We mould and assemble battery toys for supermarkets and online shops, and we have no singing, moving figure below our remote-controlled range.
We want a musical dancing toy robot with light-throwing hands, for children of 3 and up.

1. Volume is 200,000 a year. Factory cost is at most 5 US dollars without cells, with tools written off over three years.
2. Switched on, it plays a song, lights up its face and throws red, green and blue spots from both hands.
3. It dances standing free on a smooth table or floor. Both arms swing forward by at least 60 degrees, and the boots slide at least 25 mm apart and together again.
4. The boots keep a beat of one cycle a second and the arms one in two seconds, within a tenth.
5. It stands 230 mm tall, to match the range, and fits a box insert 190 mm wide and 95 mm deep with its arms down.
6. It weighs at most 305 g with cells.
7. It runs on three AA alkaline cells (14.5 x 50.5 mm at most), at 4.5 V and about 2 W.
8. It must pass EN 71-1 and EN IEC 62115, with drops from 850 mm and a 90 N pull on anything a child can grip. Cells are reached only with a tool, and the fastener stays with the door.
9. Children will hold its limbs while it runs, and turn the arms to pose it. It must dance on afterwards.
10. The front carries a printed emblem that changes by customer.
11. Our rework bench must be able to swap a motor or main board without breaking anything.

We have moulding, spraying, pad printing, ultrasonic welding and assembly lines. Regular suppliers do die casting, stamping, turning, wire goods, rubber, textiles, packaging, electronics and small motors.

# The design

## What the dance asks for

I design for 0.36 kg with cells, since pieces and cells add up to that, over the 305 g asked. Each leg then carries 0.36 x 9.81 / 2 = 1.8 N. A 130-size motor turns at about 8,000 rpm and the boots want 60 cycles a minute, so the train needs about 130:1, and the arms half that pace again. Misuse is harder than dancing: held legs, arms forced round, and falls.

## Choices that set the layout

| Question | Taken | Alternative | Why it loses |
|---|---|---|---|
| Motors | One for all limbs | One each for arms and legs | Another motor, plug and driver to pay for out of 5 dollars, and 17 g more, for torque that one motor has |
| Boots apart | Legs swing from the hip | Legs slide straight out | 14 mm out, a leg's edge is at 42 mm, beyond the torso's 40 mm half width right up to the hip |
| Crank to limbs | Flat slotted yokes | Connecting rods | A rod and two pivots for every limb, all fitted by hand |
| Soles | Rollers | Sliding pads | Drag is about 0.2 x 1.2 / 6.5 = 0.04 of the weight on rollers, some 0.3 on pads |
| Cells | Upright, side by side | Lying, stacked | Cells reach 31 mm back; at the waist the wall is only 27 mm back where their ends would lie |
| Head | Moulded with the torso | Separate | Two more mouldings for a neck that need not turn |

The gearbox fills the belly, the cells the back, and the board, speaker and switch the head.

## One motor, two paces

Four stages of module 0.5 (8:30, 10:30, 10:32, 10:36) give 129.6:1, so the leg crank turns at 62 rpm. A 20:40 pair turns the arm crank at 31 rpm.

- **Legs:** a 3.5 mm throw on a 21 mm lever gives 2 x asin(3.5/21) = 19 degrees. With the ankle 43.2 mm below the hip, each boot moves 14.2 mm.
- **Arms:** a 4 mm throw on a 7 mm lever gives 2 x asin(4/7) = 70 degrees.

| Load | Working | At the leg crank |
|---|---|---|
| Legs, fully apart | 1.77 N x 14.2 mm = 25 mN m per hip; 2.4 N on the yoke x the full 3.5 mm throw | at most 8.5 mN m |
| Arms, level | about 9 mN m each (estimate); 3.1 N x 4 mm, halved by the gears, 90% efficient | at most 7 mN m |
| Motor's rated torque | 0.8 mN m x 129.6 x 0.9^4 | 68 mN m |

That leaves a factor of four for friction and weak cells.

## Letting a child win

**Held drive.** The motor's stall would put about 0.27 N m on the last gear: 30 N at its 9 mm pitch radius, or some 80 MPa in an acetal tooth. So the output gear drives through six sprung ridges. They begin to lift at 18 N x 0.84 x 3.25 mm = 49 mN m without friction, and slip at an estimated 90 when greased.

**Forced legs.** Each leg's lever is a moulded bow 2.4 mm thick. A leg pulled to its stop puts about 13 N on the pin, and 13 x 28.9 / 8.64 = 43 MPa in the bow.

**Posed arms.** Two spring fingers lie in 36 flutes of each shoulder, which gives clicks of 10 degrees. They should slip at 50 to 120 mN m, well above the 9 that an arm needs. A lug stops the arm before its wires twist off.

## Standing on six rollers

Three rollers per boot form a triangle 37 by 17 mm. The ankle stands 4.5 mm inside its nearest side, so a load straight down the leg doesn't tip the boot. The cells' weight behind the ankles uses up part of that, so standing is to be tested. Ankles are free, and the floor keeps the soles level. Each leg's hub is 16.6 mm long on a 7 mm post held at both ends. Ribs of the rear shell stand over the posts' collars and take a fall on the feet.

## Spots from the hands

Behind the dome's facets lie 50 lenses of 11.5 mm radius. In polycarbonate their focus is 11.5 / 0.585 = 20 mm, close to where the lamp board sits. Each lens throws one spot per colour, with no moving part.

## Materials and tools

At 200,000 a year moulds pay, and relief costs nothing per piece. Chest panels, ears and studs are therefore moulded into the shells, to be sprayed through masks. The belly plate is separate, so only a small piece goes under the emblem's printing pad.

| Pieces | Material | Process and what it asks |
|---|---|---|
| Shells, cover, belly plate, knob, arms, shoulders, wrist rings, dome posts, boots, gearbox | ABS | Injection moulding; walls mostly 1.3 to 1.6 mm, draft, rounded rib roots |
| Visor, domes | PC | Injection moulding; polished cavity for the domes |
| Gears, cranks, shoulder levers, rollers, legs | Acetal | Injection moulding; low friction, springy |
| Yokes | PA6 | Injection moulding; unlike the acetal pins they rub on |
| Gear pins, crankshaft | Steel C10C | Cut and cold headed from wire, nickel plated |
| Clutch and cell springs | Spring steel | Coiled |
| Contacts | Brass C260 | Blanked, nickel plated against tarnish |
| Main and lamp boards | FR4 | Etched and populated |

Bought: motor, 27 mm speaker, slide switch, JST PH plugs and sockets, cells and 2.2 mm tapping screws.

## Wires past moving joints

No wire enters the legs. Each hand's pair runs through the hollow shoulder, with slotted ribs gripping it on both sides. The motor's leads run in clips on the gearbox guard, clear of the linkage. Four plugs sit on the back of the main board, and a spare loop in the head lets the rear shell stand off while connected.

## Building and reopening it

1. Close the boots round rollers and legs, and the arms round finished hands.
2. Stack the gearbox from behind in its open case: pins, gears, clutch, motor, arm crank, yokes, legs, guard.
3. Fit speaker, switch and contacts to the rear shell.
4. Cement visor and belly plate into the front shell; add board, gearbox and arms; plug in.
5. Close the body with five screws, then fit cells and cover.

Nothing is cemented across the body's seam. The motor comes out backward once the guard is off, since its pinion, 5.4 mm across, passes the plate's 6.2 mm hole.

## Check against the brief

| Need | Verdict |
|---|---|
| 1 Cost | Not costed: pieces, assembly and tools must be added up against the 5 dollars before moulds are ordered. One motor, moulded relief, a gear used twice and the same hand parts left and right serve it |
| 2 Song and lights | Speaker, boards and lenses are provided; the LEDs and sound chip aren't in the model yet. Brightness to be tested |
| 3 Swing and slide | Swing and slide met: 70 degrees and 28 mm, or about 66 and 27 after play in the slots, against 60 and 25 asked. Standing free while it dances is to be tested. At full spread the toy's weight bends the legs' springs by some 2 degrees more (1.2 N / 1.6 N/mm, on 21 mm), to 21.2. Ankles stopped at 21 would tip the soles, so the slots in the boots' collars let them turn to 24, and the legs' own stops come first, at 22 |
| 4 Beat | 1.03 and 0.51 cycles a second at rated speed; to be tested as cells run down. On fresh cells alone the boots would run too fast: 1.03 / (1 - 68/270) = 1.38 cycles a second unloaded, and the dance's 15.5 mN m takes only 0.08 off. So the main board feeds the motor in pulses, reads between them the voltage that it generates, and holds that at 4.5 / 1.38 = 3.26 V, which is one cycle a second. A tenth is 0.33 V; how much of it the spread between motors takes is to be tested. The beat then lasts to 4.5 x (0.9 + 0.08) / 1.38 = 3.2 V, or 1.1 V a cell; friction raises that, so whether this winding will do is to be tested |
| 5 Size | Met: 229.8 high, 172 wide, 82 deep, for 230, 190 and 95 |
| 6 Mass | Missed: about 290 g of pieces and 70 g of cells make 360 g, despite thin walls and latticed legs. That is 55 g too much, a fifth of the pieces, and I know no cheap cure: the buyer must say before moulds are ordered whether 360 g will do |
| 7 Cells and power | Cells fit: the bay is 44.2 mm wide for 3 x 14.5 = 43.5, with 55 mm between contacts for 50.5 and a spring. 4.5 V x 0.45 A = 2.0 W, to be tested with the song |
| 8 Safety | Cover needs a screwdriver and keeps its screw, whose 2.2 mm thread lies behind a 1.9 mm hole. Drops, pulls and the standards to be tested |
| 9 Held limbs | To be tested. A dry clutch may slip only at 0.2 N m, close to stall, so its grease matters. If teeth suffer when it dries, the clutch spring must be softer; 49 mN m against the dance's 15.5 leaves room |
| 10 Emblem | Provided for: the belly plate leaves 29.6 mm of clear width, and only it changes by customer. The print itself is still to be drawn |
| 11 Rework | Met: motor and board come out by screws and plugs |

Weak spots still open, for endurance tests before release: the cranks and crankshaft turn directly in ABS, which is cheap but will wear; if they work loose, they need bushes. The contacts' stiff barbs cut their way into the bay's floor, and must be narrower if it cracks. The hands' leads have no clamp inside the shoulders, so they twist between their ribs whenever an arm turns; if strands break, the leads need finer ones.

design.py (build123d, millimetres) builds the pieces and their assembly, and ends with product, the parts list, where each made piece names the folder of its shop programs. Its other words: bodies: what moves as one, the first standing still; joins: how the copies of a body hold; joints: a tree, each at 0 in the pose drawn; stops: copies that meet at the end of a range; loops: pins that close a linkage; couples: gears, screws, belts and cables; followers: pushed along until they touch; cables: drawn only; order: each copy with the way it comes from, and how far; show: about six seconds of the product at work; along: threaded on before the wire is fixed; limbs: a latch, tab or flap that bends as part of its piece; yearly: how many are made in a year; spec: the ratings, loads, sizes and flows of such a product; drives: what moves each axis; tools: tool points with their payload. Part 1 of 3:

FILE: design.py
"""Dancing toy robot with disco-dome hands: one motor swings both arms forward and slides the boots apart and together."""
import functools
import math
from bisect import bisect
from itertools import accumulate

from build123d import *

# The robot faces -y and its own left is +x. Outlines are (across, up, corner radius); lofts are rows (along, from, to, depth, fullness).

X, Y, Z = Vector(1, 0, 0), Vector(0, 1, 0), Vector(0, 0, 1)
FRONT, BACK, LEFT, RIGHT = -1, 1, 1, -1
WALL, LIMB_WALL = 1.4, 1.3
CORNER, ROOT = 0.7, 0.5  # inside radii: between walls, and at the roots of ribs and bosses
DRAFT, SHUT_OFF = 0.8, 4  # on plastic, and on a window's edge where the mould's halves shut on each other
PLAY, GLUE, PRESS, LEAD = 0.2, 0.04, 0.06, 0.3  # running fit, cement line, interference, lead-in
GATE_FLAT = 0.5  # a flat of this depth keeps a gate's vestige off the next piece
JOURNAL_PLAY = 0.25  # on the diameter, between two mouldings
RELIEF, PANEL_EDGE = 0.7, 0.25  # raised armour panels, and the radius of the hip panels' edge

# Tapping screws ST2.2 and their bosses
SCREW_D, SCREW_HEAD, WASHER_HEAD = 2.2, 4.2, 7
PILOT, CLEAR, BOSS, WELL = 1.7, 2.5, 4.6, 5.2
WELL_FLOOR, SPIGOT = 1.5, 1
LIP_HEIGHT, LIP_INSET, LIP_PLAY = 1.2, 0.7, 0.1  # the front shell's lip laps inside the rear shell

# Head
HEAD_R, HEAD_Z = 38.4, 190
CREST_HALF, CREST_RISE, CREST_END = 8.5, 1.4, 211
MASK = [(20, 205.5, 0.8), (22, 208.3, 0.8), (31, 203, 12), (34.8, 196, 3), (34.8, 181, 5), (27, 170, 20), (12, 163.5, 35)]
NECK_GUARD = {FRONT: [(19, 161.5, 0.8), (21, 156)], BACK: [(18, 163.5, 0.8), (21, 156)]}
VISOR_HALF, VISOR_Z, VISOR_MID, VISOR_END, VISOR_CORNER = 23.5, 190.8, 22.4, 18, 2.5
VISOR_BEADS = (2, 1.3, 0.3)  # the honeycomb that spreads the light: pitch, radius, height
MOUTH_HALF, MOUTH_Z, MOUTH_SMILE, MOUTH_WIDTH, MOUTH_DEPTH = 13, 172.5, 1.3, 3.8, 0.9
CHIN_SLOT = (167.5, 16, 2.2)  # height, length, width
BROW_BUMP, NECK_DIMPLE = (15.3, 210), (3.2, 151.3)
CROWN_RIB_X, CROWN_RIB_WIDTH, CROWN_RIB_END, CROWN_RIB_RISE = 15.5, 4, 215.5, 0.8
EAR_Z, EAR_R, EAR_X, EAR_CAP_R, EAR_CAP_X, FIN_HALF = 188.5, 13.8, 40.4, 10.3, 42.8, 21.5
FINS, EAR_BUTTON = [(7, 1.1), (4.4, 1.9)], (5, 7.5, 43.5)  # width and rise of each step; height over the ear's middle, diameter, x of the top
NAPE = [(13, 179.3, 0.8), (20, 187, 0.8), (34.5, 187)]
SPEAKER_Z, SPEAKER_Y, SPEAKER_D, SPEAKER_RIM = 195, 29.5, 27, 2
SPEAKER_ARM, SPEAKER_BARB = 5.6, 4.2  # widths
GRILLE = [(7.5, 5), (0, 8), (-7.5, 5)]  # height over the speaker's middle, half length
SWITCH_Z, SWITCH_Y, SWITCH_FLOOR, SWITCH_HOLES, SWITCH_TRAVEL, SWITCH_LEVER = 171, 20, 27.7, 15, 3, 3
KNOB_D, KNOB_Y, KNOB_HEIGHT = 6.2, 25, 6.6
NECK = [(145, 25.5, 22), (162, 20.6, 18)]  # height, half width, half depth

# Torso: height, half width, depth in front, depth behind
TORSO = [(52.3, 9, 8, 8), (54.5, 16, 15, 15), (58, 23.5, 22, 24), (64, 31, 27.5, 32), (72, 37, 31.5, 36), (84, 40, 33, 37.5),
         (94, 39.3, 32.5, 36.5), (102, 36.3, 32, 35.5), (111, 35.2, 31.3, 34.6), (120, 37.3, 31, 35), (128, 40, 30.3, 35.5),
         (138, 40.2, 28, 34.5), (145, 39.8, 24, 31.5), (149, 38, 21, 27.5), (151.5, 29, 18, 23), (153.5, 19, 15, 16)]
FULLNESS = {FRONT: 2.35, BACK: 2.7}
CHEST = [(2.7, 146.3, 2), (28.5, 148.6, 8), (34.6, 137, 10), (25.5, 125.5, 25), (14, 119.8, 16), (2.7, 120.2, 5.5)]
CHEST_DOME, CHEST_R = (8.6, 5.5, 125.7), 38
BELLY = [(21.6, 116, 3), (18.8, 89.7, 12)]
BELLY_SLOT = (15.8, 103.7, 2, 11.5)
BELT = {FRONT: [(7, 87.3, 14), (24, 99.5, 30), (44, 105)], BACK: [(8, 94, 40), (44, 106)]}
BELT_WIDTH = 3.6
CODPIECE = [(2.5, 78.2, 5), (10.3, 82, 2), (11.3, 70, 20), (14.8, 61, 4), (12, 53.3, 2)]
CODPIECE_RISE, CODPIECE_SLOT, CODPIECE_DIMPLE, CODPIECE_KEEL = 1.4, (2.4, 67, 11, 1.5), (10.3, 64), [(5, 76.5, 1), (5.8, 66), (5, 57, 1)]
LEG_HEM = [(12.5, 60), (24, 66, 30), (34.5, 75), (35, 72.5), (24.6, 63.8, 30), (12.5, 57.8)]
HIP_PANEL = {FRONT: [(35, 95, 1.5), (44, 96), (44, 72), (33, 72, 1)], BACK: [(34, 94, 1.5), (44, 96), (44, 74), (33, 74, 1)]}
BACK_YOKE, YOKE_NOTCH = [(25, 125, 2), (37, 140, 2), (37, 160)], [(8, 133.5, 0.6), (18, 133.5, 0.6), (11.5, 145, 0.6)]
TAIL_WING = [(23.9, 74), (31, 83, 0.6), (23.9, 90)]
WAIST_STUD, WAIST_STUD_D = (26.5, 112.5), 7.5
HIP_DISC, HIP_DISC_D = (26, 82), 13
STUD_RISE = 1.8
BODY_SCREWS, CROTCH_SCREW_Z = [(25, 171), (29, 112)], 54
LEG_SLOT_X, LEG_SLOT_TOP, LEG_SLOT_WIDTH = 17.5, 78, 5.6

# Bay for three AA cells (IEC LR6: 14.5 x 50.5 at most)
CELL_D, CELL_LENGTH, CELL_PITCH, CELL_Y = 14.3, 50.3, 14.7, 23.9
BAY_HALF, BAY_BOTTOM, BAY_TOP, BAY_FLOOR, BAY_WALL, BAY_LEDGE = 22.1, 75, 131, 16.6, 1.9, 1.1
COVER_SCREW_Z, COVER_SEAT, COVER_TONGUE, COVER_TAB_X, COVER_TAB = 138, 29, 8.4, 11, 6
CAPTIVE_WAIST, CAPTIVE_THREAD, CAPTIVE_HOLE = 1.6, 5, 1.9  # the cover screw's thread is driven once through the cover, and then can't fall back
CONTACT_T, CONTACT_SIZE, CONTACT_FOOT, CONTACT_TAG, BARB = 0.5, 10, 6, 3, 0.35
CELL_SPRING = dict(wire=0.5, outer=4.8, active_coils=4, free_length=7.5, fitted_length=BAY_TOP - BAY_BOTTOM - 2 * CONTACT_T - CELL_LENGTH)

# Shoulder and arm, from the middle of the ball
SHOULDER_Z, SHOULDER_X, BALL_X, BALL_R, FLANGE_R = 136.5, 40.4, 56.4, 8.2, 10.5
JOURNAL_D, HUB_D, HUB_BORE, HUB_END, COLLAR_X, COLLAR_T, COLLAR_R = 11, 9.4, 6.8, 21.6, 37.6, 2.7, 7
LUG_WIDTH, LUG_T, LUG_R = 6, 1.7, 8.9
FLUTES, FLUTE_ROOT, FLUTE_TIP, FLUTE_START = 36, 4.82, 5.22, 32
FINGER_WIDTH, FINGER_PRELOAD = 5, 0.06
STUB_X, STUB_D, STUB_BORE, STUB_LENGTH = 1.5, 10.8, 8.4, 12.5
ELBOW_BEND, ELBOW_X, ELBOW_DROP, CUFF_DROP, FOREARM_SPLAY = 35, 5.2, 18.6, 17, 3.3
UPPER_ARM = [(-ELBOW_DROP, -3.4, 12, 7.6, 2.6), (-16.5, -4.6, 13.4, 8.8, 2.6), (-13.5, -5.2, 13.6, 9.1, 2.6), (-9.5, -5.3, 11.2, 9, 2.4), (-6, -5.3, 9.8, 8.8, 2.2), (-2, -5, 8.8, 8.3, 2.1)]
UPPER_SCREW = (7, -15.5)
CUFF_R, BEAD_R, BEAD_T, FLARE_R, FLARE_T, WRIST_R, WRIST_T = 10.8, 11.8, 9.5, 18.8, 32, 14, 36  # radii, and depths under the cuff's top
ELBOW_R, LOWER_SCREW_T = 8.6, 26.3
PATCH_WIDTH, PATCH_T, PATCH_PITCH, PATCH_RIBS = 10, 17, 3.1, 4
RING_R, RING_T, RING_RIM, RING_NECK, RING_TOP = 22.3, 38.7, 3, 12.3, 31
DOME_R, DOME_T, DOME_FACETS = 21, 44.5, [(4, 16, 0), (22, 16, 0.5), (39, 16, 0), (56, 12, 0.5), (73, 6, 0), (90, 1, 0)]  # latitude, count, stagger
BOWL_R, LENS_APEX, LENS_R = 19.2, 18.1, 11.5  # a lens behind most facets; in PC its focus lies 20 mm away, at the LEDs
LENS_VALLEY, DOME_SPIGOT, DOME_LEAD = 1, 1.7, 0.4  # the radius between the lenses; the rim that lies in the wrist ring, and its chamfer
LAMP_D, LAMP_T, BOARD_T, POST_D, POST_PEG = 26, 37.5, 1.2, 4.2, 3
LAMP_KEY, LAMP_WIRES = (8.5, 0), (-7.5, 0)
ARM_CLICKS = {LEFT: 1, RIGHT: 4}  # how far forward each arm is set on its detent

# Leg and boot
LEG_X, HIP_Z, ANKLE_Z, LEG_Y, LEG_WIDTH, LEG_THICK = 23.5, 90, 46.8, 2.8, 9, 4
SOLE_Z, COLLAR_TOP, COLLAR_SIZE = 0.5, 52.3, (17.1, 14)
ANKLE_RANGE, TRUNNION_D, TRUNNION_REACH, ANKLE_RIB = (-2, 24), 3.6, 5.6, (1.6, 35)  # the ankles turn further than HIP_STOP; the rib's thickness and lower edge
SHAFT_ROWS = [(-3, -30, 35, 19, 2.3), (10, -28, 35.3, 19.3, 2.3), (20, -24.5, 34.7, 19, 2.4), (30, -19, 31.5, 17.2, 2.5), (38, -13.7, 26, 15.2, 2.6), (49, -7, 17.5, 12.4, 2.7)]
TOE_ROWS = [(-3, -39.5, 12, 20.6, 3.4), (8, -40.6, 12, 20.8, 3.4), (18, -42.2, 12, 20.4, 3.4), (24, -41.2, 11, 19, 3.4), (28.5, -37, 6, 15.6, 3.3), (30.8, -30, -4, 8, 3)]
ANKLE_ROWS = [(38, -10, 19, 12.6, 2.4), (43.5, -8, 16, 11.6, 2.4), (46.5, -6.5, 13.5, 10.2, 2.4), (49.3, -3.6, 9.4, 7.4, 2.4)]
TOE_CAP = [(-50, -5), (0.5, -5), (-26, 38), (-50, 38)]
TOE_WELT = [(-50, -5), (-0.5, -5), (-5.4, 3), (-50, 3)]
ARMOUR = [(-25, 35), (-12, 34.5, 2), (8, 3, 1), (9, -5), (24, -5), (21, 15, 40), (11.5, 41), (11.5, 55), (-25, 55)]
SIDE_BAR, HEEL_CAP = [(-10.2, 30, 0.4), (-13.4, 24.7, 0.4), (-1.5, 5.5, 0.8), (2.6, 9, 0.8)], [(25.5, -5), (45, -5), (45, 27), (27, 27, 3)]
BOOT_TOP = [(-20, 48.3), (11.5, 42.5), (28, 50), (28, 60), (-20, 60)]
TOE_BAND, TOE_BAR_TOP, TOE_RIBS = 11.2, 8, [(10.4, 13), (14, 16.6), (17.6, 33)]
BOOT_STUD, BOOT_STUD_D = (9.5, 24.5), 9
BOOT_SCREWS = [(-30, 19), (25, 13), (12, 37.5)]
ROLLERS = {"toe": (7, -22), "heel": (7, 15), "instep": (-10, 0)}  # outward from the seam, y: the boot stands on a triangle
ROLLER_D, ROLLER_WIDTH, AXLE_D, AXLE_LENGTH, KEEPER_Y = 13, 4, 2.4, 12, 5
PIN_D, PIN_LENGTH, PIN_PLAY = 2, 12, 0.12  # the case locates the pins; their seats in the plate have play

# Gearbox
MODULE, BACKLASH, SHIFT = 0.5, 0.06, 0.4
STAGES = [(8, 30), (10, 30), (10, 32), (10, 36)]  # 130:1 to the leg crank
CRANK_TEETH = (20, 40)  # the arms swing at half the legs' pace
MOTOR_Z, LEG_CRANK_Z, TRAIN_LEAN = 71.5, 103, (60, 20)
PLATE_Y, PLATE_T, CASE_DEPTH = -12.4, 1.6, 11
WHEEL_Y, WHEEL_FACE, PINION_FACE, PIN_Y = (-21.4, -19.5, -17.6, -14.4), (1.6, 1.6, 1.6, 2.5), (2.6, 2.1, 2.1, 3.2), (-13.4, -13.4, -12.6)  # from the rear faces
MOTOR_LENGTH, MOTOR_SHAFT, MOTOR_NOSE, MOTOR_TAIL, MOTOR_EDGE = 25, 9.4, 6.15, 9.9, 0.8  # FA-130
PINION_HUB, PINION_PRESS, PINION_FLOOR = (5.4, 5.8), 0.03, 0.15  # the plain hub's diameter and length; interference; radius at the bore's floor, inside the shaft's chamfer
CRANK_Y, CRANK_FACE, CRANK_PIN, CRANK_PIN_LENGTH, CRANK_HUB = -9.1, 3, 2.6, 3, 8.4
TIP_BEVEL = 1  # on the rear of the arm crank's teeth
LEG_THROW, ARM_THROW, ARM_LEVER, LEG_LEVER, LEVER_PIN = 3.5, 4, 7, 21, 3
YOKE_Y, YOKE_T, YOKE_EDGE, YOKE_RIM = -7, 1.8, 3.9, 2
FORK_DEPTH, FORK_RIB = 4, (16, 1.2, 2.4)  # how far the arm yoke's forks stand behind it; x, width and height of the rib that backs each
GUIDE_X, LEG_GUIDES, ARM_GUIDES = 11.5, (90.5, 99), (126, 141)  # each yoke runs on four posts, under four washer heads
HIP_POST, HIP_HUB, HIP_HUB_Y, HIP_COLLAR, HIP_COLLAR_Y, HIP_STOP = 7, 10, -11.8, 9.6, 12, 22
BOW_R, BOW_T, BOW_HALF, BOW_ROOT = 8.2, 2.4, 4.5, -65  # the leg's sprung lever: radius, thickness, half depth, angle at which it leaves the hub
LEVER_X, LEVER_D, FINGER_ROOT, FINGER_END, RIB_X = 21.3, 13.4, 24.6, 34.6, 23.7
CLUTCH_TEETH, CLUTCH_RADII, CLUTCH_LIFT, CLUTCH_FLANK = 6, (2.4, 4.1), 0.5, 50  # the flanks' angle from the axis
CRANKSHAFT_D, CRANKSHAFT_LENGTH, SHAFT_COLLAR = 3, 17, (5.2, 1)
CLUTCH_SPRING = dict(wire=0.7, outer=5.2, active_coils=3, free_length=7.6, fitted_length=5.5)  # 18 N seated, 23 N on the crests
CASE = [(-16, 78, 4), (-6, 66, 4), (12, 66, 6), (24, 76, 4), (23, 95, 8), (16.5, 113.5, 4), (-7, 114.5, 6), (-12, 106, 6)]
PLATE = [(18.8, 60.8, 3), (25, 75, 5), (31.5, 85, 4), (31.5, 95, 4), (23.5, 103, 3), (23, 125, 3), (15.5, 129, 3), (15.5, 145, 4)]
CASE_SCREWS, CASE_PEGS = [(-12, 81), (20.3, 78.5), (13.8, 110.6)], [(-11.3, 94.7), (-5, 68)]
MOUNT_SPOTS, FLANGE_Z = [(19.5, 121), (15.5, 64)], (71, 117)
GUARD = [(10, 64.7), (19, 70, 2), (29, 85, 4), (29, 95, 4), (22.4, 103, 3), (22.4, 111, 3), (14, 116, 3), (14, 146, 4)]
GUARD_T, GUARD_SPOTS, GUARD_CLIPS = 1.6, [(15.5, 72.5), (19.8, 107.5)], [(0, 92), (0, 142)]

# Main board, behind the visor
BOARD_Y, BOARD_SIZE, BOARD_Z = -18, (42, 38), 191
BOARD_SCREWS, BOARD_PEGS = [(17, 15.5), (-17, -15.5)], [(-17, 15.5), (17, -15.5)]
SOCKETS, SOCKET_Z = {"right hand": (-15, 2), "motor": (-6, 3), "back": (5, 4), "left hand": (15, 2)}, -8.5  # x and ways: only the hands' plugs fit each other's socket
PH_PITCH, PH_WIDTH, PH_HEIGHT, PH_FLOOR, PH_MATED = 2, 4.5, 6, 1.2, 8  # JST PH
PAD_PITCH, WIRE_D, SUPPLY_WIRE_D = 3.6, 0.8, 1.3  # 30 and 26 AWG
NECK_CLIP, ARM_CLIP, CLIP_WIDTH, CLIP_DEPTH = (10, 158), (1, -32), 1.55, 2.6  # slotted ribs grip each hand's wires on both sides of the shoulder
LEAD_CLIPS, LEAD_CLIP_Y = [(8, 100), (8, 127), (8, 160.5)], 10.5  # they hold the minus lead to the rear shell
CROWN_CLIP, CROWN_CLIP_Y = (0, 214), 15  # the back's spare wire hangs from it, inside the head

# Worked out from the sizes above
ARM_CRANK_Z = LEG_CRANK_Z + MODULE * sum(CRANK_TEETH) / 2
HIP_SWING = 2 * math.degrees(math.asin(LEG_THROW / LEG_LEVER))
ARM_SWING = 2 * math.degrees(math.asin(ARM_THROW / ARM_LEVER))
LEG_PIN = (LEG_X - math.sqrt(LEG_LEVER**2 - LEG_THROW**2), HIP_Z + LEG_THROW)
ARM_PIN = (-math.sqrt(ARM_LEVER**2 - ARM_THROW**2), SHOULDER_Z - ARM_THROW)
SHEAR = math.tan(math.radians(ELBOW_BEND))
ELBOW_Y = ELBOW_DROP * SHEAR
FOREARM = Pos(ELBOW_X, ELBOW_Y, -CUFF_DROP) * Rot(0, -FOREARM_SPLAY, 0)
WRIST_FLAT = (FOREARM * Pos(-WRIST_R, 0, 0.1 - WRIST_T)).position.Z + GATE_FLAT
STUB_WAY = Vector(0, SHEAR, -1).normalized()
CASE_FRONT = PLATE_Y - PLATE_T - CASE_DEPTH
LEG_BACK = LEG_Y + LEG_THICK / 2
FORK_Y = ROLLER_WIDTH / 2 + PLAY + 0.7
SHAFT_STEP = CRANK_Y - WHEEL_Y[3]
GUARD_Y = LEG_BACK + PLAY
MOTOR_BACK = PLATE_Y + MOTOR_LENGTH
HOOK_Y = SPEAKER_Y - SPEAKER_RIM - 0.1


def gear_centres():
    """(x, z) of the motor, the three compound gears and the leg crank."""
    gaps = [MODULE * (pinion + wheel) / 2 for pinion, wheel in STAGES]
    spots = [Vector(0, MOTOR_Z)]
    for gap, lean in zip(gaps, TRAIN_LEAN):
        spots.append(spots[-1] + Vector(0, gap).rotate(Axis.Z, -lean))
    rest = Vector(0, LEG_CRANK_Z) - spots[-1]
    turn = math.degrees(math.acos((gaps[2] ** 2 + rest.length**2 - gaps[3] ** 2) / (2 * gaps[2] * rest.length)))
    spots += [spots[-1] + rest.normalized().rotate(Axis.Z, -turn) * gaps[2], Vector(0, LEG_CRANK_Z)]
    return [(spot.X, spot.Y) for spot in spots]


CENTRES = gear_centres()


# ---------------------------------------------------------------- Plain solids and outlines
def at_y(y):
    """A sketch plane (x, z) that faces forward."""
    return Plane.XZ.offset(-y)


def pair(spots):
    return [(side * x, z) for x, z in spots for side in (LEFT, RIGHT)]


def both(half):
    """An outline from its left half."""
    return [*half, *((-x, *rest) for x, *rest in reversed(half))]


def outline(corners):
    face = Face(Wire.make_polygon([corner[:2] for corner in corners]))
    for u, v, *radius in corners:
        if radius:
            face = face.fillet_2d(radius[0], [face.vertices().sort_by_distance((u, v, 0))[0]])
    return face if face.normal_at().Z > 0 else -face


def twins(corners):
    """An outline on the left, and the same on the right."""
    return [outline([(side * x, *rest) for x, *rest in corners]) for side in (LEFT, RIGHT)]


def oblong(u, v, wide, high, radius=0):
    return outline([(u + a * wide / 2, v + b * high / 2, radius)[: 3 if radius else 2] for a, b in ((-1, -1), (1, -1), (1, 1), (-1, 1))])


def slot(u, v, length, width, turn=0):
    with BuildSketch() as sketch:
        with Locations((u, v)):
            SlotOverall(length, width, rotation=turn)
    return sketch.face()


def smile(z, half, rise, width):
    with BuildSketch() as sketch:
        SlotArc(Edge.make_three_point_arc((-half, z + rise), (0, z), (half, z + rise)), width)
    return sketch.face()


def widened(face, by):
    return Face(face.outer_wire().offset_2d(by)) if by else face


def prism(face, axis, start, end, draft=0):
    """The face drawn along X (as y, z), Y (as x, z) or Z from start to end; it narrows by the draft."""
    base = (Plane.YZ if axis == X else Plane.XZ if axis == Y else Plane.XY).location * face
    base = base.translate(axis * start)
    if not draft:
        return Solid.extrude(base, axis * (end - start))
    return Solid.extrude_taper(base if base.normal_at().dot(axis) * (end - start) > 0 else -base, axis * (end - start), draft)


def rod(start, end, d, draft=0, lead=0):
    """A round pin, d across at its start; it widens toward its end by the draft, and has a chamfer of lead there."""
    way = Vector(end) - Vector(start)
    plane = Plane(start, z_dir=way)
    if lead:
        tip = d / 2 + way.length * math.tan(math.radians(draft))
        return plane.location * turned([(0, 0), (d / 2, 0), (tip, way.length - lead), (tip - lead, way.length), (0, way.length)])
    if not draft:
        return Solid.make_cylinder(d / 2, way.length, plane)
    return Solid.make_cone(d / 2, d / 2 + way.length * math.tan(math.radians(draft)), way.length, plane)


def rod_y(spot, start, end, d, draft=0, lead=0):
    return rod((spot[0], start, spot[1]), (spot[0], end, spot[1]), d, draft, lead)


def rod_x(spot, start, end, d, draft=0, lead=0):
    return rod((start, *spot), (end, *spot), d, draft, lead)


def pilot(make, spot, start, end):
    """A cored hole for a tapping screw; it narrows toward its end."""
    return make(spot, start, end, PILOT + 0.12, -0.55)


def box(xs, ys, zs):
    return Solid.make_box(*(abs(b - a) for a, b in (xs, ys, zs)), Plane((min(xs), min(ys), min(zs))))


def globe(radius, centre=(0, 0, 0)):
    """A sphere whose poles lie on Z and whose seam lies toward +x."""
    return Solid.make_sphere(radius, Plane(centre))


def turned(corners):
    """A solid of revolution about Z from (radius, z) corners."""
    return Solid.revolve(Plane.XZ.location * outline(corners), 360, Axis.Z)


def one(shapes):
    """The largest solid of a result."""
    return max(shapes.solids(), key=lambda solid: solid.volume)


def rounded(solid, radius, way):
    """The solid with the edge of its face toward that way rounded."""
    return solid.fillet(radius, solid.faces().filter_by(Axis((0, 0, 0), way)).sort_by(Axis((0, 0, 0), way))[-1].edges())


def rooted(room, features, radius, way):
    """A shell's room, which lies that way from the seam, less the ribs, bosses or walls that stand in it; their roots are rounded."""
    for feature in features:
        rest = one(room - feature)
        room = one(rest.fillet(radius, [edge for edge in new_edges(room, feature, combined=rest) if edge.position_at(0.5).dot(way) > 0.1]))
    return room


def mirrored(part, plane=Plane.YZ):
    with BuildPart() as twin:
        add(part)
        mirror(about=plane, mode=Mode.REPLACE)
    return twin.part


# ---------------------------------------------------------------- Sculpted bodies
def even(rows, count):
    """Rows at even steps, on curves that pass through the given ones and never overshoot them."""
    steps = [math.hypot(b[0] - a[0], max(abs(v - u) for u, v in zip(a[1:4], b[1:4]))) for a, b in zip(rows, rows[1:])]
    rates = [[(v - u) / h for u, v in zip(a, b)] for a, b, h in zip(rows, rows[1:], steps)]
    slopes = [rates[0], *([2 * p * q / (p + q) if p * q > 0 else 0 for p, q in zip(a, b)] for a, b in zip(rates, rates[1:])), rates[-1]]
    run, out = [0, *accumulate(steps)], []
    for i in range(count):
        s = i * run[-1] / (count - 1)
        k = min(bisect(run, s), len(steps)) - 1
        t, h = (s - run[k]) / steps[k], steps[k]
        out.append([(1 + 2 * t) * (1 - t) ** 2 * a + t * (1 - t) ** 2 * h * p + t * t * (3 - 2 * t) * b + t * t * (t - 1) * h * q
                    for a, b, p, q in zip(rows[k], rows[k + 1], slopes[k], slopes[k + 1])])
    return out


def read_off(curve, t):
    k = min(max(bisect(curve, (t,)), 1), len(curve) - 1)
    (t0, v0), (t1, v1) = curve[k - 1], curve[k]
    return v0 + (v1 - v0) * (t - t0) / (t1 - t0)


def grown(rows, by):
    """The rows of a body whose surface lies so much further out."""
    fine = even(rows, 120)
    near = [(fine[max(k - 1, 0)], fine[min(k + 1, len(fine) - 1)]) for k in range(len(fine))]
    curves = []
    for i, out in ((1, -by), (2, by), (3, by), (4, 0)):
        angles = [math.atan2(b[i] - a[i], b[0] - a[0]) for a, b in near]
        curves.append(sorted((row[0] - out * math.sin(a), row[i] + out * math.cos(a)) for row, a in zip(fine, angles)))
    first, last = rows[0][0], rows[-1][0]
    places = [row[0] + by * (2 * (row[0] - first) / (last - first) - 1) for row in fine]
    return [(t, *(read_off(curve, t) for curve in curves)) for t in places]


def arch(low, high, depth, fullness):
    """Evenly spaced points (across, out) on half a section, and one more past each end; its sides lean in by 1.5 degrees."""
    turns = [k * math.pi / 300 for k in range(301)]
    fine = [complex(math.copysign(abs(math.cos(a)) ** (2 / fullness), math.cos(a)) * (high - low) / 2, round(abs(math.sin(a)), 9) ** (2 / fullness) * depth) for a in turns]
    run = [0, *accumulate(abs(b - a) for a, b in zip(fine, fine[1:]))]
    spots = [(bisect(run, s := run[-1] * k / 14) - 1, s) for k in range(1, 14)]
    points = [fine[0], *(fine[i] + (fine[i + 1] - fine[i]) * (s - run[i]) / (run[i + 1] - run[i]) for i, s in spots), fine[-1]]
    points = [points[1].conjugate(), *points, points[-2].conjugate()]
    return [((low + high) / 2 + p.real * (1 - 0.052 * p.imag / (high - low)), p.imag) for p in points]


def hull(rows, across, out, by=0.0, count=16, shear=0.0):
    """Half a sculpted body along Z that bulges toward out from its parting plane; a room (by < 0) runs 0.3 past that plane."""
    wires = []
    for z, *section in even(grown(rows, by), count):
        points = [across * u + out * w + Vector(0, -shear * z, z) for u, w in arch(*section)]
        wires.append(Wire([Edge.make_spline(points, parameters=list(range(len(points)))), Edge.make_line(points[-1], points[0])]))
    parting = Plane(out * (-0.3 if by < 0 else 0), z_dir=out + Z * shear * out.Y)
    body = one(Solid.make_loft(wires).split(parting, Keep.TOP))
    for wire, inward in ((wires[0], 1), (wires[-1], -1)):  # the flat ends have draft
        z = wire.center().Z + 0.05 * inward
        body = one(body.split(Plane((0, -shear * z, z), z_dir=Z * inward - out * 0.015), Keep.TOP))
    return body


def meets(solid, start, way):
    """Where a ray first meets a solid: the point and the surface's normal."""
    return min(solid.find_intersection_points(Axis(start, way)), key=lambda hit: (hit[0] - Vector(start)).length)


# ---------------------------------------------------------------- Head and torso
@functools.cache
def torso(side, by=0.0):
    rows = [(z, -half, half, front if side == FRONT else back, FULLNESS[side]) for z, half, front, back in TORSO]
    return hull(rows, X, Y * side, by, count=34)


@functools.cache
def head(side, by=0.0):
    whole = globe(HEAD_R + by, (0, 0, HEAD_Z)).rotate(Axis.Z, -90 * side)
    return one(whole.split(Plane(Y * side * (-0.3 if by < 0 else 0), z_dir=Y * side)))


@functools.cache
def neck(side, by=0.0):
    return hull([(z, -half, half, depth, 2.1) for z, half, depth in NECK], X, Y * side, by, count=2)


def layer(face, outer, inner=None):
    """What lies behind a face (x, z), between an outer and an inner surface."""
    solid = outer & prism(face, Y, -60, 60)
    return solid if inner is None else solid - inner


def band(line, height):
    """A strip of that height under a line, which is given from the middle to the left."""
    upper = both(line[::-1])
    return outline([*upper, *((x, z - height, *radius) for x, z, *radius in reversed(upper))])


def visor_window():
    with BuildSketch() as window:
        with BuildLine():
            for up in (1, -1):
                ThreePointArc((-VISOR_HALF, VISOR_Z + up * VISOR_END / 2), (0, VISOR_Z + up * VISOR_MID / 2), (VISOR_HALF, VISOR_Z + up * VISOR_END / 2))
                Line((up * VISOR_HALF, VISOR_Z - VISOR_END / 2), (up * VISOR_HALF, VISOR_Z + VISOR_END / 2))
        make_face()
        fillet(window.vertices(), VISOR_CORNER)
    return window.face()


def mouth_window():
    return smile(MOUTH_Z, MOUTH_HALF, MOUTH_SMILE, MOUTH_WIDTH)


@functools.cache
def stud_top(x, z):
    """The face of a stud on the front of the torso."""
    point, normal = meets(torso(FRONT), (x, -60, z), Y)
    return Plane(point + normal * STUD_RISE, z_dir=normal)


def waist_stud():
    """A mock screw head; its flanks lie flat enough to leave the mould forward."""
    r = WAIST_STUD_D / 2
    return turned([(0, -3.4), (r + 3.3, -3.4), (r + 0.3, -0.7), (r - 0.1, -0.6), (r - 0.7, 0), (0, 0)]) - prism(outline([(-0.7, 0.1), (0, -0.55), (0.7, 0.1)]), X, -r, r)


def hip_disc():
    r = HIP_DISC_D / 2
    rings = [(r, -0.3), (r - 1.1, -0.3), (r - 1.5, -0.75), (r - 1.9, -0.75), (r - 2.6, 0), (r - 3.4, 0), (r - 3.8, -0.45), (r - 4.2, -0.45), (r - 4.7, 0.1)]
    return turned([(0, -3.8), (r + 2.8, -3.8), *rings, (0, 0.2)])


def on_seam(profile, z, side, way):
    """The half on that side of a solid of revolution about a line along X; the profile is (radius, x)."""
    return Plane((0, 0, z), x_dir=Y * -side, z_dir=X * way).location * turned(profile) & box((-50, 50), (0, 30 * side), (z - 30, z + 30))


def ear(side, way):
    """Half an ear: ring, cap, button and two stepped fins."""
    up, button_d, button_x = EAR_BUTTON
    ring = [(0, 30), (EAR_R + 0.3, 30), (EAR_R, EAR_X - 1.6, 0.8), (EAR_R - 1.6, EAR_X - 1.5), (EAR_R - 1.8, EAR_X - 0.1, 0.6), (EAR_CAP_R, EAR_X)]
    with BuildPart() as half:
        add(on_seam([*ring, (EAR_CAP_R - 0.1, EAR_X + 1), (EAR_CAP_R / 2, EAR_CAP_X - 0.3, 30), (0, EAR_CAP_X)], EAR_Z, side, way))
        add(on_seam([(0, EAR_X), (button_d / 2, EAR_X), (button_d / 2 - 0.2, button_x - 0.2), (0, button_x)], EAR_Z + up, side, way))
        add([prism(slot(0, EAR_Z, 2 * FIN_HALF - (FINS[0][0] - width), width, 90), X, 25 * way, 45 * way) & head(side, rise) for width, rise in FINS])
    return half.part


def ear_rooms(side):
    profile = [(0, 30), (EAR_R - 1.2, 30), (EAR_R - 1.5, EAR_X - 3, CORNER), (EAR_CAP_R + 0.4, EAR_X - 2.8), (EAR_CAP_R - 1.4, EAR_X - 0.3, CORNER), (0, EAR_CAP_X - 1.5)]
    return [on_seam(profile, EAR_Z, side, way) for way in (LEFT, RIGHT)]


@functools.cache
def chest(by=0.0):
    """The two domed breastplates, or the room behind them."""
    corners = [(x, z, max(radius, WALL + 2 * CORNER)) for x, z, radius in CHEST] if by else CHEST
    with BuildPart() as plate:
        add(prism(widened(outline(corners), by), Y, -12, -40, DRAFT))
        add(globe(CHEST_R + by, CHEST_DOME), mode=Mode.INTERSECT)
        fillet(plate.faces().filter_by(GeomType.SPHERE).edges(), CORNER if by else 1)
    return [plate.part, mirrored(plate.part)]


@functools.cache
def lap(outer, inner, start, end):
    """A strip along the seam, between two depths under the skin. It runs from hip to hip over the crown, and leaves out shoulders and ears."""
    def walls(depth, low, high):
        faces = [body(FRONT, -depth).faces().filter_by(Plane.XZ).sort_by(SortBy.AREA)[-1] for body in (head, neck, torso)]
        return [Solid.extrude(face.translate(Y * (low - face.center().Y)), Y * (high - low)) for face in faces]

    with BuildPart() as strip:
        add(walls(outer, start, end))
        add(walls(inner, start - 1, end + 1), mode=Mode.SUBTRACT)
        for low, high in ((0, LEG_SLOT_TOP + 5), (SHOULDER_Z - 8, SHOULDER_Z + 8), (EAR_Z - EAR_R - 1, EAR_Z + EAR_R + 1)):
            add(box((-50, 50), (-5, 5), (low + outer, high - outer)), mode=Mode.SUBTRACT)
    return strip.part


def hip_panels(side):
    """Their edge is rounded, since it runs out flat toward the belly and the back."""
    panels = [one(layer(face, torso(side, RELIEF))) for face in twins(HIP_PANEL[side])]
    return [panel.fillet(PANEL_EDGE, [edge for edge in panel.faces().filter_by(GeomType.BSPLINE).edges() if edge.position_at(0.5).Y * side > 0.1]) for panel in panels]


def neck_creases(skin, side):
    """The two long edges where the neck meets head and torso."""
    middle = meets(neck(side), (8, 60 * side, 155), Y * -side)[0]
    return skin.faces().sort_by_distance(middle)[0].edges().sort_by(SortBy.LENGTH)[-2:]


def outside(side):
    """One half of head, neck and torso, with what both halves have."""
    with BuildPart() as skin:
        add([head(side), neck(side), torso(side)])
        add(layer(oblong(0, CREST_END + 15, 2 * CREST_HALF, 30, 4.5), head(side, CREST_RISE)))
        add([layer(slot(x, z + 15, 30, CROWN_RIB_WIDTH, 90), head(side, CROWN_RIB_RISE)) for x, z in pair([(CROWN_RIB_X, CROWN_RIB_END)])])
        add(layer(outline(both(NECK_GUARD[side])), head(side, RELIEF)))
        add([layer(band(BELT[side], BELT_WIDTH), torso(side, RELIEF)), *hip_panels(side)])
        seat = [(0, SHOULDER_X - 7), (FLANGE_R + 2, SHOULDER_X - 7), (FLANGE_R + 0.3, SHOULDER_X - 0.2), (0, SHOULDER_X + 0.15)]
        for way in (LEFT, RIGHT):
            add([on_seam(seat, SHOULDER_Z, side, way), ear(side, way)])
        add(rod_y((0, CROTCH_SCREW_Z), 0, 9 * side, WELL + 2.2, -DRAFT))
    return skin.part


@functools.cache
def front_skin():
    with BuildPart() as skin:
        add(outside(FRONT))
        fillet(neck_creases(skin.part, FRONT), CORNER)
        add(layer(outline(both(MASK)), head(FRONT, RELIEF)))
        add(layer(mouth_window(), head(FRONT, 3.0), head(FRONT, -MOUTH_DEPTH)), mode=Mode.SUBTRACT)
        add(layer(slot(0, *CHIN_SLOT), head(FRONT, 3.0), head(FRONT)), mode=Mode.SUBTRACT)
        for x, z in pair([BROW_BUMP]):
            point, normal = meets(head(FRONT), (x, -60, z), Y)
            add(globe(3, point - normal * 2.3))
        add([globe(1.8, point + normal * 1.3) for x, z in pair([NECK_DIMPLE]) for point, normal in [meets(neck(FRONT), (x, -60, z), Y)]], mode=Mode.SUBTRACT)
        codpiece = torso(FRONT, CODPIECE_RISE) & prism(widened(outline(both(CODPIECE)), 0.3), Y, 0, -45, 0.6)
        codpiece += layer(outline(both(CODPIECE_KEEL)), torso(FRONT, CODPIECE_RISE + 0.5))
        x, z, length, width = CODPIECE_SLOT
        vents = [prism(slot(way * x, z, length, width, 90), Y, -60, 0) for way in (LEFT, RIGHT)]
        add(codpiece.cut(*vents, *(rod_y(spot, -60, 0, 2.6) for spot in pair([CODPIECE_DIMPLE]))))
        add([layer(hem, torso(FRONT, 0.4)) for hem in twins(LEG_HEM)])
        add(chest())
        add([stud_top(x, z).location * Rot(0, 0, math.copysign(35, x)) * waist_stud() for x, z in pair([WAIST_STUD])])
        add([stud_top(x, z).location * hip_disc() for x, z in pair([HIP_DISC])])
    return skin.part


@functools.cache
def back_skin():
    with BuildPart() as skin:
        add(outside(BACK))
        add(layer(band(NAPE, 1.2), head(BACK, 3.0), head(BACK, -0.4)), mode=Mode.SUBTRACT)
        add([layer(panel, torso(BACK, RELIEF)) for panel in (outline(both(BACK_YOKE)) - twins(YOKE_NOTCH), *twins(TAIL_WING))])
        fillet(neck_creases(skin.part, BACK), CORNER)
    return skin.part


def seam_holes(by=0.0):
    """Round holes that the two shells form between them: for the shoulders and their levers."""
    holes = [(SHOULDER_Z, 34, 42, JOURNAL_D + JOURNAL_PLAY), (SHOULDER_Z, 20, 28, LEVER_D + JOURNAL_PLAY)]
    return [rod_x((0, z), start * way, end * way, d + 2 * by) for z, start, end, d in holes for way in (LEFT, RIGHT)]


def shoulder_ribs(side):
    """The ribs that carry the shoulder levers, and the stops that leave each arm half a turn"""
    ribs = [prism(oblong(x, z, 1.1, 18), Y, 0, 40 * side, -0.5) for x, z in pair([(RIB_X, SHOULDER_Z)])]
    stops = pair([(COLLAR_X - COLLAR_T + 3, SHOULDER_Z + LUG_WIDTH / 2 + 1.22)])
    return ribs + [prism(oblong(x, z, 6, 2.4), Y, (COLLAR_R - 0.3) * side, 30 * side, -0.5) for x, z in stops]


def clip(spot, tip, root, width=CLIP_WIDTH, depth=CLIP_DEPTH):
    """A rib along Y with a slot at its tip, which grips wires that run up or down."""
    way = math.copysign(1, root - tip)
    return prism(oblong(*spot, width + 3.5, 1.1), Y, tip, root, -0.6) - prism(oblong(*spot, width, 3), Y, tip - way, tip + way * depth)


@functools.cache
def make_front_shell():
    board_posts = [((x, BOARD_Z + z), BOARD_Y - BOARD_T) for x, z in BOARD_PEGS]
    bosses = [(spot, 0) for spot in pair(BODY_SCREWS)] + [(spot, PLATE_Y - PLATE_T) for spot in pair(MOUNT_SPOTS)]
    bosses += [((x, BOARD_Z + z), BOARD_Y - BOARD_T) for x, z in BOARD_SCREWS]
    with BuildPart() as room:
        add([head(FRONT, -WALL), neck(FRONT, -WALL), torso(FRONT, -WALL), *ear_rooms(FRONT), *chest(-WALL)])
        for spot, d in ((WAIST_STUD, WAIST_STUD_D), (HIP_DISC, HIP_DISC_D)):
            add([stud_top(x, z).location * turned([(0, -6), (d / 2 + 3, -6), (d / 2 - 1.5, -2), (0, -2)]) for x, z in pair([spot])])
        add(layer(widened(mouth_window(), 1.2), head(FRONT), head(FRONT, -MOUTH_DEPTH - 1.2)), mode=Mode.SUBTRACT)
        add([rod_y(spot, top, -45, BOSS - 0.2, 0.5) for spot, top in bosses] + shoulder_ribs(FRONT), mode=Mode.SUBTRACT)
        add([rod_y(spot, top, -45, 3.4, 0.5) for spot, top in board_posts], mode=Mode.SUBTRACT)
        add([prism(oblong(x + math.copysign(7, x), z, 12, 1.1), Y, -2, -40, -0.5) for x, z in pair(BODY_SCREWS)], mode=Mode.SUBTRACT)  # ties
        add(rod_y((0, CROTCH_SCREW_Z), 0, -20, BOSS + 1, DRAFT), mode=Mode.SUBTRACT)
        add([clip(spot, 0, -25) for spot in pair([NECK_CLIP])], mode=Mode.SUBTRACT)
    with BuildPart() as shell:
        add(front_skin())
        add(room.part, mode=Mode.SUBTRACT)
        with BuildSketch(at_y(-15)):
            add(visor_window())
        extrude(amount=30, mode=Mode.SUBTRACT)
        add([prism(outline(both(BELLY)), Y, -20, -45), *seam_holes()], mode=Mode.SUBTRACT)
        add(lap(LIP_INSET, WALL - 0.05, -0.4, LIP_HEIGHT))
        add([rod_y(spot, 0, SPIGOT, BOSS - 0.2, lead=LEAD) for spot in pair(BODY_SCREWS)])  # they enter the rear shell's wells
        add([rod_y(spot, top, top + 2, CLEAR - PLAY, lead=LEAD) for spot, top in board_posts])
        pilots = [(spot, SPIGOT if top == 0 else top, min(-meets(room.part, (spot[0], -60, spot[1] + 3.5), Y)[0].Y + top - 3, 15)) for spot, top in bosses]
        add([pilot(rod_y, spot, top, top - max(depth, 7)) for spot, top, depth in pilots], mode=Mode.SUBTRACT)
        add(pilot(rod_y, (0, CROTCH_SCREW_Z), 0, -7), mode=Mode.SUBTRACT)
    return shell.part


def bay(by=0.0):
    return oblong(0, (BAY_BOTTOM + BAY_TOP) / 2, 2 * (BAY_HALF + by), BAY_TOP - BAY_BOTTOM + 2 * by, 0.5 + by)


def bay_room():
    """The cells' room; its corners are round, except under the contacts' feet."""
    room = prism(oblong(0, (BAY_BOTTOM + BAY_TOP) / 2, 2 * BAY_HALF, BAY_TOP - BAY_BOTTOM, CORNER + 0.3), Y, BAY_FLOOR, 45, -0.5)
    seats = [room & prism(oblong(x, z, CONTACT_FOOT + 2 * PLAY, 4), Y, BAY_FLOOR - 1, BAY_FLOOR + 2, -DRAFT) for _, x, z in CONTACTS]
    ribs = [prism(slot(x, z, 36, 1.2, 90), Y, BAY_FLOOR + 3, BAY_FLOOR - 1, -0.5) for x, z in pair([(CELL_PITCH / 2, (BAY_BOTTOM + BAY_TOP) / 2)])]  # between the cells
    return [rooted(rounded(room, CORNER, -Y), ribs, ROOT, Y), *seats]


def tab_windows():
    """Notches in the bay's bottom wall, through which the cover's tabs hook under the skin."""
    low, deep = BAY_BOTTOM - BAY_LEDGE, 15
    ramp = prism(outline([(30, low), (30 + deep, low - deep * math.tan(math.radians(SHUT_OFF))), (30 + deep, low + 3), (30, low + 3)]), X, -BAY_HALF, BAY_HALF)
    return [ramp & prism(oblong(x, BAY_BOTTOM, COVER_TAB + 2 * PLAY + 0.2, 8), Y, 29, 30 + deep, -DRAFT) for x in (COVER_TAB_X, -COVER_TAB_X)]


def tongue(by=0.0):
    """The battery cover's lug, which takes its screw."""
    return slot(0, COVER_SCREW_Z - 5, 10 + COVER_TONGUE + 2 * by, COVER_TONGUE + 2 * by, 90)


def switch_recess(by=0.0):
    return prism(oblong(0, SWITCH_Z, 16 + 2 * by, 10 + 2 * by, 3.5 + by), Y, SWITCH_FLOOR - by, 42, -12)


def leg_slots():
    """They run along the seam, so that the legs can swing sideways."""
    return [prism(oblong(way * (LEG_SLOT_X + 13), LEG_SLOT_TOP - 14, 25.6, 27.6), Y, LEG_SLOT_WIDTH, -1, -SHUT_OFF) for way in (LEFT, RIGHT)]


def speaker_windows():
    """They lie over the speaker's barbs, and narrow toward them on the three sides that are open."""
    between_arms = prism(oblong(0, SPEAKER_Z, SPEAKER_D + 0.2, 10), Y, HOOK_Y, 45, -0.5)
    return [between_arms & prism(oblong(x, z, 2.8, SPEAKER_BARB + PLAY), Y, HOOK_Y, 45, -SHUT_OFF) for x, z in pair([(SPEAKER_D / 2, SPEAKER_Z)])]

def wells(by=0.0):
    spots = [(spot, SPIGOT + WELL_FLOOR) for spot in pair(BODY_SCREWS)] + [((0, CROTCH_SCREW_Z), WELL_FLOOR)]
    return [rod_y(spot, floor - by, 45, WELL + 2 * by - 0.4, 0.6) for spot, floor in spots]


CONTACTS = [("tag", CELL_PITCH, BAY_BOTTOM), ("bridge", CELL_PITCH / 2, BAY_TOP), ("bridge", -CELL_PITCH / 2, BAY_BOTTOM), ("tag", -CELL_PITCH, BAY_TOP)]


def contact_slots():
    """Slots in the bay's floor for the contacts' barbed tags."""
    return [oblong(x, z + (CONTACT_T + 0.15) / 2 * (1 if z == BAY_BOTTOM else -1), CONTACT_TAG + 0.1, CONTACT_T + 0.15) for _, x, z in CONTACTS]


def leg_stops():
    """Ribs that a leg meets when it is pulled outward; inward it meets the end of its slot"""
    swing = math.radians(HIP_STOP)
    tip = [(LEG_X + LEG_WIDTH / 2 / math.cos(swing) + (HIP_Z - z) * math.tan(swing), z) for z in (LEG_SLOT_TOP + 0.5, LEG_SLOT_TOP + 2)]
    return [prism(face, Y, 0, 35, -0.5) for face in twins([*tip, (45, tip[1][1]), (45, tip[0][1])])]


def hip_ribs():
    """Ribs on the bay that stand on the gearbox's hip collars, and take a fall on the feet into the body"""
    low = HIP_Z + HIP_COLLAR / 2 + 0.15
    return [prism(oblong(x, z, 1.4, 10), Y, GUARD_Y + GUARD_T + 0.6, BAY_FLOOR - WALL + 0.5, -0.5) for x, z in pair([(LEG_X - 0.4, low + 5)])]


@functools.cache
def make_rear_shell():
    under_bay = BAY_FLOOR - WALL
    trunk = rooted(torso(BACK, -WALL), [prism(bay(BAY_WALL), Y, under_bay, 45, -0.5)], CORNER, Y)
    trunk = rooted(trunk, [prism(tongue(WALL), Y, COVER_SEAT - WALL, 45, -DRAFT), rod_y((0, COVER_SCREW_Z), COVER_SEAT - 2 * CAPTIVE_THREAD - 1, 45, BOSS + 0.2, DRAFT)], ROOT, Y)
    with BuildPart() as room:
        add([head(BACK, -WALL), neck(BACK, -WALL), trunk, *ear_rooms(BACK)])
        add([prism(oblong(x, BAY_BOTTOM - BAY_LEDGE - 1.5, COVER_TAB + 2 * PLAY, 3), Y, 36, under_bay - 1, -0.5) & torso(BACK, -WALL)
             for x in (COVER_TAB_X, -COVER_TAB_X)])  # room under the skin for the cover's tabs
        add([rod_y(spot, 0, 45, WELL + 2.2, 0.6) for spot in pair(BODY_SCREWS) + [(0, CROTCH_SCREW_Z)]], mode=Mode.SUBTRACT)
        add([prism(oblong(x + math.copysign(1, x), z, 14, 3.4), Y, 0, 40, -0.5) for x, z in pair(BODY_SCREWS[1:])], mode=Mode.SUBTRACT)  # ties
        add(shoulder_ribs(BACK) + leg_stops() + hip_ribs(), mode=Mode.SUBTRACT)
        add([clip(spot, LEAD_CLIP_Y, BAY_FLOOR if spot[1] < BAY_TOP else 30, SUPPLY_WIRE_D - 0.05) for spot in LEAD_CLIPS], mode=Mode.SUBTRACT)
        add(clip(CROWN_CLIP, CROWN_CLIP_Y, 35, depth=4.5), mode=Mode.SUBTRACT)
        add([switch_recess(WALL)] + [rod_y(spot, SWITCH_Y, 40, BOSS, DRAFT) for spot in pair([(SWITCH_HOLES / 2, SWITCH_Z)])], mode=Mode.SUBTRACT)
        for turn in (45, 135, 225, 315):  # stepped ribs seat the speaker
            for radius, top in ((SPEAKER_D / 2 + 1.1, SPEAKER_Y - SPEAKER_RIM), (SPEAKER_D / 2 - 0.3, SPEAKER_Y)):
                add(prism(Pos(0, SPEAKER_Z) * Rot(0, 0, turn) * oblong(radius, 0, 2, 1.1), Y, top, 45, -0.5), mode=Mode.SUBTRACT)
        add([prism(oblong(way * (SPEAKER_D / 2 + 0.65), SPEAKER_Z, 1.1, SPEAKER_ARM), Y, HOOK_Y, 45, -0.6) for way in (LEFT, RIGHT)], mode=Mode.SUBTRACT)
    with BuildPart() as shell:
        add(back_skin())
        add(room.part, mode=Mode.SUBTRACT)
        add(prism(bay(BAY_LEDGE + PLAY), Y, 20, 45) - torso(BACK, -WALL - 0.2), mode=Mode.SUBTRACT)
        add([*bay_room(), prism(tongue(PLAY), Y, COVER_SEAT, 45, -DRAFT), switch_recess(), *wells()], mode=Mode.SUBTRACT)
        add(tab_windows(), mode=Mode.SUBTRACT)
        add([prism(face, Y, under_bay - 1, BAY_FLOOR + 1) for face in contact_slots()], mode=Mode.SUBTRACT)
        with BuildSketch(at_y(SPEAKER_Y + 0.5)):
            add([smile(SPEAKER_Z + up - 1, half, half / 4, 2.4) for up, half in GRILLE])
        extrude(amount=-15, mode=Mode.SUBTRACT)
        hook, edge = HOOK_Y, SPEAKER_D / 2
        add(speaker_windows(), mode=Mode.SUBTRACT)
        for way in (LEFT, RIGHT):  # barbs that snap over the speaker's rim
            barb = outline([(way * x, y) for x, y in ((edge - 0.5, hook), (edge + 1.2, hook), (edge + 1.2, hook - 2), (edge + 0.3, hook - 2), (edge - 0.5, hook - 0.5))])
            add(prism(barb, Z, SPEAKER_Z - SPEAKER_BARB / 2, SPEAKER_Z + SPEAKER_BARB / 2))
        add(prism(slot(0, SWITCH_Z, KNOB_D + SWITCH_TRAVEL + 0.8, KNOB_D + 0.6), Y, 20, 30), mode=Mode.SUBTRACT)
        add([pilot(rod_y, spot, SWITCH_Y, SWITCH_FLOOR - 1.1) for spot in pair([(SWITCH_HOLES / 2, SWITCH_Z)])], mode=Mode.SUBTRACT)
        add(pilot(rod_y, (0, COVER_SCREW_Z), COVER_SEAT - CAPTIVE_THREAD + 0.5, COVER_SEAT - 2 * CAPTIVE_THREAD - 2), mode=Mode.SUBTRACT)
        add(rod_y((0, COVER_SCREW_Z), COVER_SEAT - CAPTIVE_THREAD, COVER_SEAT + 1, CLEAR, 0.5), mode=Mode.SUBTRACT)  # the loosened thread turns free in here
        add([rod_y(spot, -1, 5, CLEAR) for spot in pair(BODY_SCREWS) + [(0, CROTCH_SCREW_Z)]], mode=Mode.SUBTRACT)
        add([rod_y(spot, -1, SPIGOT, BOSS) for spot in pair(BODY_SCREWS)], mode=Mode.SUBTRACT)
        add(leg_slots() + seam_holes(), mode=Mode.SUBTRACT)
        add(lap(LIP_INSET - LIP_PLAY, WALL + 0.3, -1, LIP_HEIGHT + LIP_PLAY), mode=Mode.SUBTRACT)
    return shell.part


def make_battery_cover():
    with BuildPart() as cover:
        add(layer(bay(BAY_LEDGE), back_skin(), torso(BACK, -WALL - 0.1)))
        add(back_skin() & prism(tongue(), Y, COVER_SEAT, 45, -DRAFT) & box((-10, 10), (20, 45), (BAY_TOP + 0.3, 150)))
        for x in (COVER_TAB_X, -COVER_TAB_X):  # tabs that hook under the skin
            tab = torso(BACK, -WALL - 0.3) & box((x - COVER_TAB / 2, x + COVER_TAB / 2), (31.6, 45), (BAY_BOTTOM - 2.8, BAY_BOTTOM + 1))
            add([tab, torso(BACK, -WALL / 2) & box((x - COVER_TAB / 2, x + COVER_TAB / 2), (31.6, 45), (BAY_BOTTOM - BAY_LEDGE, BAY_BOTTOM + 1))])
        add([rod_y((0, COVER_SCREW_Z), COVER_SEAT + WELL_FLOOR, 45, WELL, DRAFT), rod_y((0, COVER_SCREW_Z), 20, 45, CAPTIVE_HOLE)], mode=Mode.SUBTRACT)
    return cover.part


def inset(window, body, top, flange):
    """A panel that comes through a window from inside; its flange is cemented behind the wall."""
    with BuildPart() as panel:
        add(layer(widened(window, -0.12), body(FRONT, top)))
        add(layer(widened(window, flange), body(FRONT, -WALL - GLUE)))
        add(body(FRONT, -WALL - 1.2), mode=Mode.SUBTRACT)
    return panel.part


def make_visor():
    pitch, radius, height = VISOR_BEADS
    pane, field = HEAD_R - 1.5, widened(visor_window(), -2.6)
    grid = [((k + row % 2 / 2) * pitch, VISOR_Z + row * pitch * math.sqrt(0.75)) for row in range(-5, 6) for k in range(-11, 11)]
    ways = [Vector(x, -math.sqrt(pane**2 - x**2 - (z - HEAD_Z) ** 2), z - HEAD_Z) / pane for x, z in grid if field.is_inside((x, z))]
    with BuildPart() as visor:
        add(inset(visor_window(), head, -0.2, 1.5))
        add(layer(widened(visor_window(), -1.4), head(FRONT, pane - HEAD_R)), mode=Mode.SUBTRACT)
        add([Solid.make_sphere(radius, Plane(Z * HEAD_Z + way * (pane + radius - height), z_dir=-way), angle1=30) for way in ways])
    return visor.part


def make_belly_plate():
    x, z, width, height = BELLY_SLOT
    with BuildPart() as plate:
        add(inset(outline(both(BELLY)), torso, RELIEF, 1.3))
        add(layer(widened(outline(both(BELLY)), -1.4), torso(FRONT, -WALL / 2)), mode=Mode.SUBTRACT)
        with BuildSketch(at_y(-20)):
            with Locations(*pair([(x, z)])):
                RectangleRounded(width, height, 0.4)
        extrude(amount=20, mode=Mode.SUBTRACT)
    return plate.part


def make_switch_knob():
    """It sits on the switch's square lever; its flange lies behind the wall, so that a child can't pull it off."""
    with BuildPart() as knob:
        with BuildSketch():
            RectangleRounded(KNOB_D + 0.4, KNOB_D + 3.2, 1)
        extrude(amount=SWITCH_FLOOR - WALL - PLAY - KNOB_Y)
        add(turned([(0, 0), (KNOB_D / 2, 0), (KNOB_D / 2 - 0.1, KNOB_HEIGHT, 1.2), (0, KNOB_HEIGHT)]))
        with Locations(*((x, 0, KNOB_HEIGHT) for x in (-1.5, 0, 1.5))):
            Box(0.5, 8, 0.5, rotation=(0, 45, 0), mode=Mode.SUBTRACT)
        add(prism(oblong(0, 0, SWITCH_LEVER + 0.1, SWITCH_LEVER + 0.1), Z, 0, 3), mode=Mode.SUBTRACT)
    return knob.part


# ---------------------------------------------------------------- Arms
def star(count, root, tip):
    """V-flutes, with a flute's root on -Y."""
    return outline([tuple(Vector(0, -(tip if k % 2 else root)).rotate(Axis.Z, k * 180 / count))[:2] for k in range(2 * count)])


def shoulder_bores():
    """The wires' way: up the stub into the ball, and along the hub."""
    stub = Pos(STUB_X, 0, 0) * turned([(0, -30), (STUB_BORE / 2 + 0.2, -30), (STUB_BORE / 2 - 0.1, 4.6, 3.9), (0, 4.6)])
    return stub, rod((STUB_X, 0, 0), (HUB_END - BALL_X - 8, 0, 0), HUB_BORE - 0.6, 0.5)


def make_shoulder():
    """Flange, neck and ball on X, with the stub that carries the arm along -Z."""
    seat, collar, inside = SHOULDER_X + 0.3 - BALL_X, COLLAR_X - BALL_X, COLLAR_X - COLLAR_T - BALL_X
    with BuildPart() as shoulder:
        with BuildSketch():
            add(outline([(HUB_END - BALL_X, 0), (HUB_END - BALL_X, HUB_D / 2 - 0.6), (HUB_END - BALL_X + 0.5, HUB_D / 2 - 0.12), (inside, HUB_D / 2),
                         (inside + 0.05, COLLAR_R), (collar - 0.05, COLLAR_R), (collar, JOURNAL_D / 2), (seat - 0.1, JOURNAL_D / 2), (seat, FLANGE_R), (seat + 3.2, FLANGE_R, 0.8),
                         (seat + 3.3, 8.6), (seat + 4.2, 8.4), (seat + 4.4, 6.6), (seat + 6.4, 5.7), (seat + 8.6, 5.6), (-4, 5.6), (-4, 0)]))
        revolve(axis=Axis.X)
        add(globe(BALL_R))
        add(prism(star(FLUTES, FLUTE_ROOT, FLUTE_TIP), X, FLUTE_START - BALL_X, inside + 0.3))
        add(box((inside + 0.1, inside + 0.1 + LUG_T), (-LUG_WIDTH / 2, LUG_WIDTH / 2), (-5, -LUG_R)))  # meets the shells' stops before the wires twist off
        add(rod((STUB_X, 0, 0), (STUB_X, 0, -STUB_LENGTH), STUB_D))
        add(shoulder_bores(), mode=Mode.SUBTRACT)
    return shoulder.part


def arm_side(side):
    """All that lies before (or behind) the seam of the arm, which follows its bend."""
    return prism(outline([(-12 * SHEAR, 12), (ELBOW_Y, -ELBOW_DROP), (ELBOW_Y, -90), (80 * side, -90), (80 * side, 12)]), X, -50, 60)


def forearm_cone(by=0.0):
    slope = (FLARE_R - BEAD_R) / (FLARE_T - BEAD_T)
    return turned([(0, -BEAD_T), (BEAD_R + by, -BEAD_T), (FLARE_R + by + 3 * slope, -FLARE_T - 3), (0, -FLARE_T - 3)])


def patch_ribs(side, by, count=PATCH_RIBS, width=PATCH_WIDTH):
    ribs = [prism(oblong(0, -PATCH_T - (k + 0.5) * PATCH_PITCH, width, PATCH_PITCH - 0.5, 0.6), Y, 0, 30 * side) for k in range(count)]
    return [rib & forearm_cone(by) for rib in ribs]


@functools.cache
def forearm():
    with BuildPart() as cone:
        add(turned([(0, 0), (CUFF_R - 0.6, 0), (CUFF_R, -0.6), (BEAD_R, -BEAD_T), (FLARE_R, -FLARE_T, 2), (WRIST_R, -FLARE_T - 2), (WRIST_R, -WRIST_T + 0.1), (0, -WRIST_T + 0.1)]))
        with Locations((0, 0, -BEAD_T)):
            Torus(BEAD_R - 0.1, 0.6)
        add([rod_y((0, 2.2), 0, 20 * side, 18.4, 2) for side in (FRONT, BACK)], mode=Mode.SUBTRACT)  # the cuff is scooped in front and behind
        add(turned([(0, -0.5), (ELBOW_R - 0.4, -0.5), (ELBOW_R + 0.6, -BEAD_T), (0, -BEAD_T)]))
        add(prism(oblong(0, -2.8, 8, 3, 0.4), Y, 0, -ELBOW_R - 1, DRAFT))
        add(rod_x((6.8, -6), -3.6, 3.6, 9))  # the mock hinge of the elbow
        add(prism(oblong(0, -PATCH_T - PATCH_RIBS * PATCH_PITCH / 2, PATCH_WIDTH + 0.6, PATCH_RIBS * PATCH_PITCH + 0.2, 0.9), Y, 0, -30) & forearm_cone(0.8))
        add(patch_ribs(FRONT, 1.3) + patch_ribs(BACK, RELIEF, 2, 9))
        for way in (LEFT, RIGHT):
            add(prism(outline([(-3, -15, 1), (3, -15, 1), (5.5, -26, 1), (-5.5, -26, 1)]), X, 0, 30 * way) & forearm_cone(0.4))
            add(rod_x((0, -22), 0, 30 * way, 5) & forearm_cone(0.9))
    return cone.part
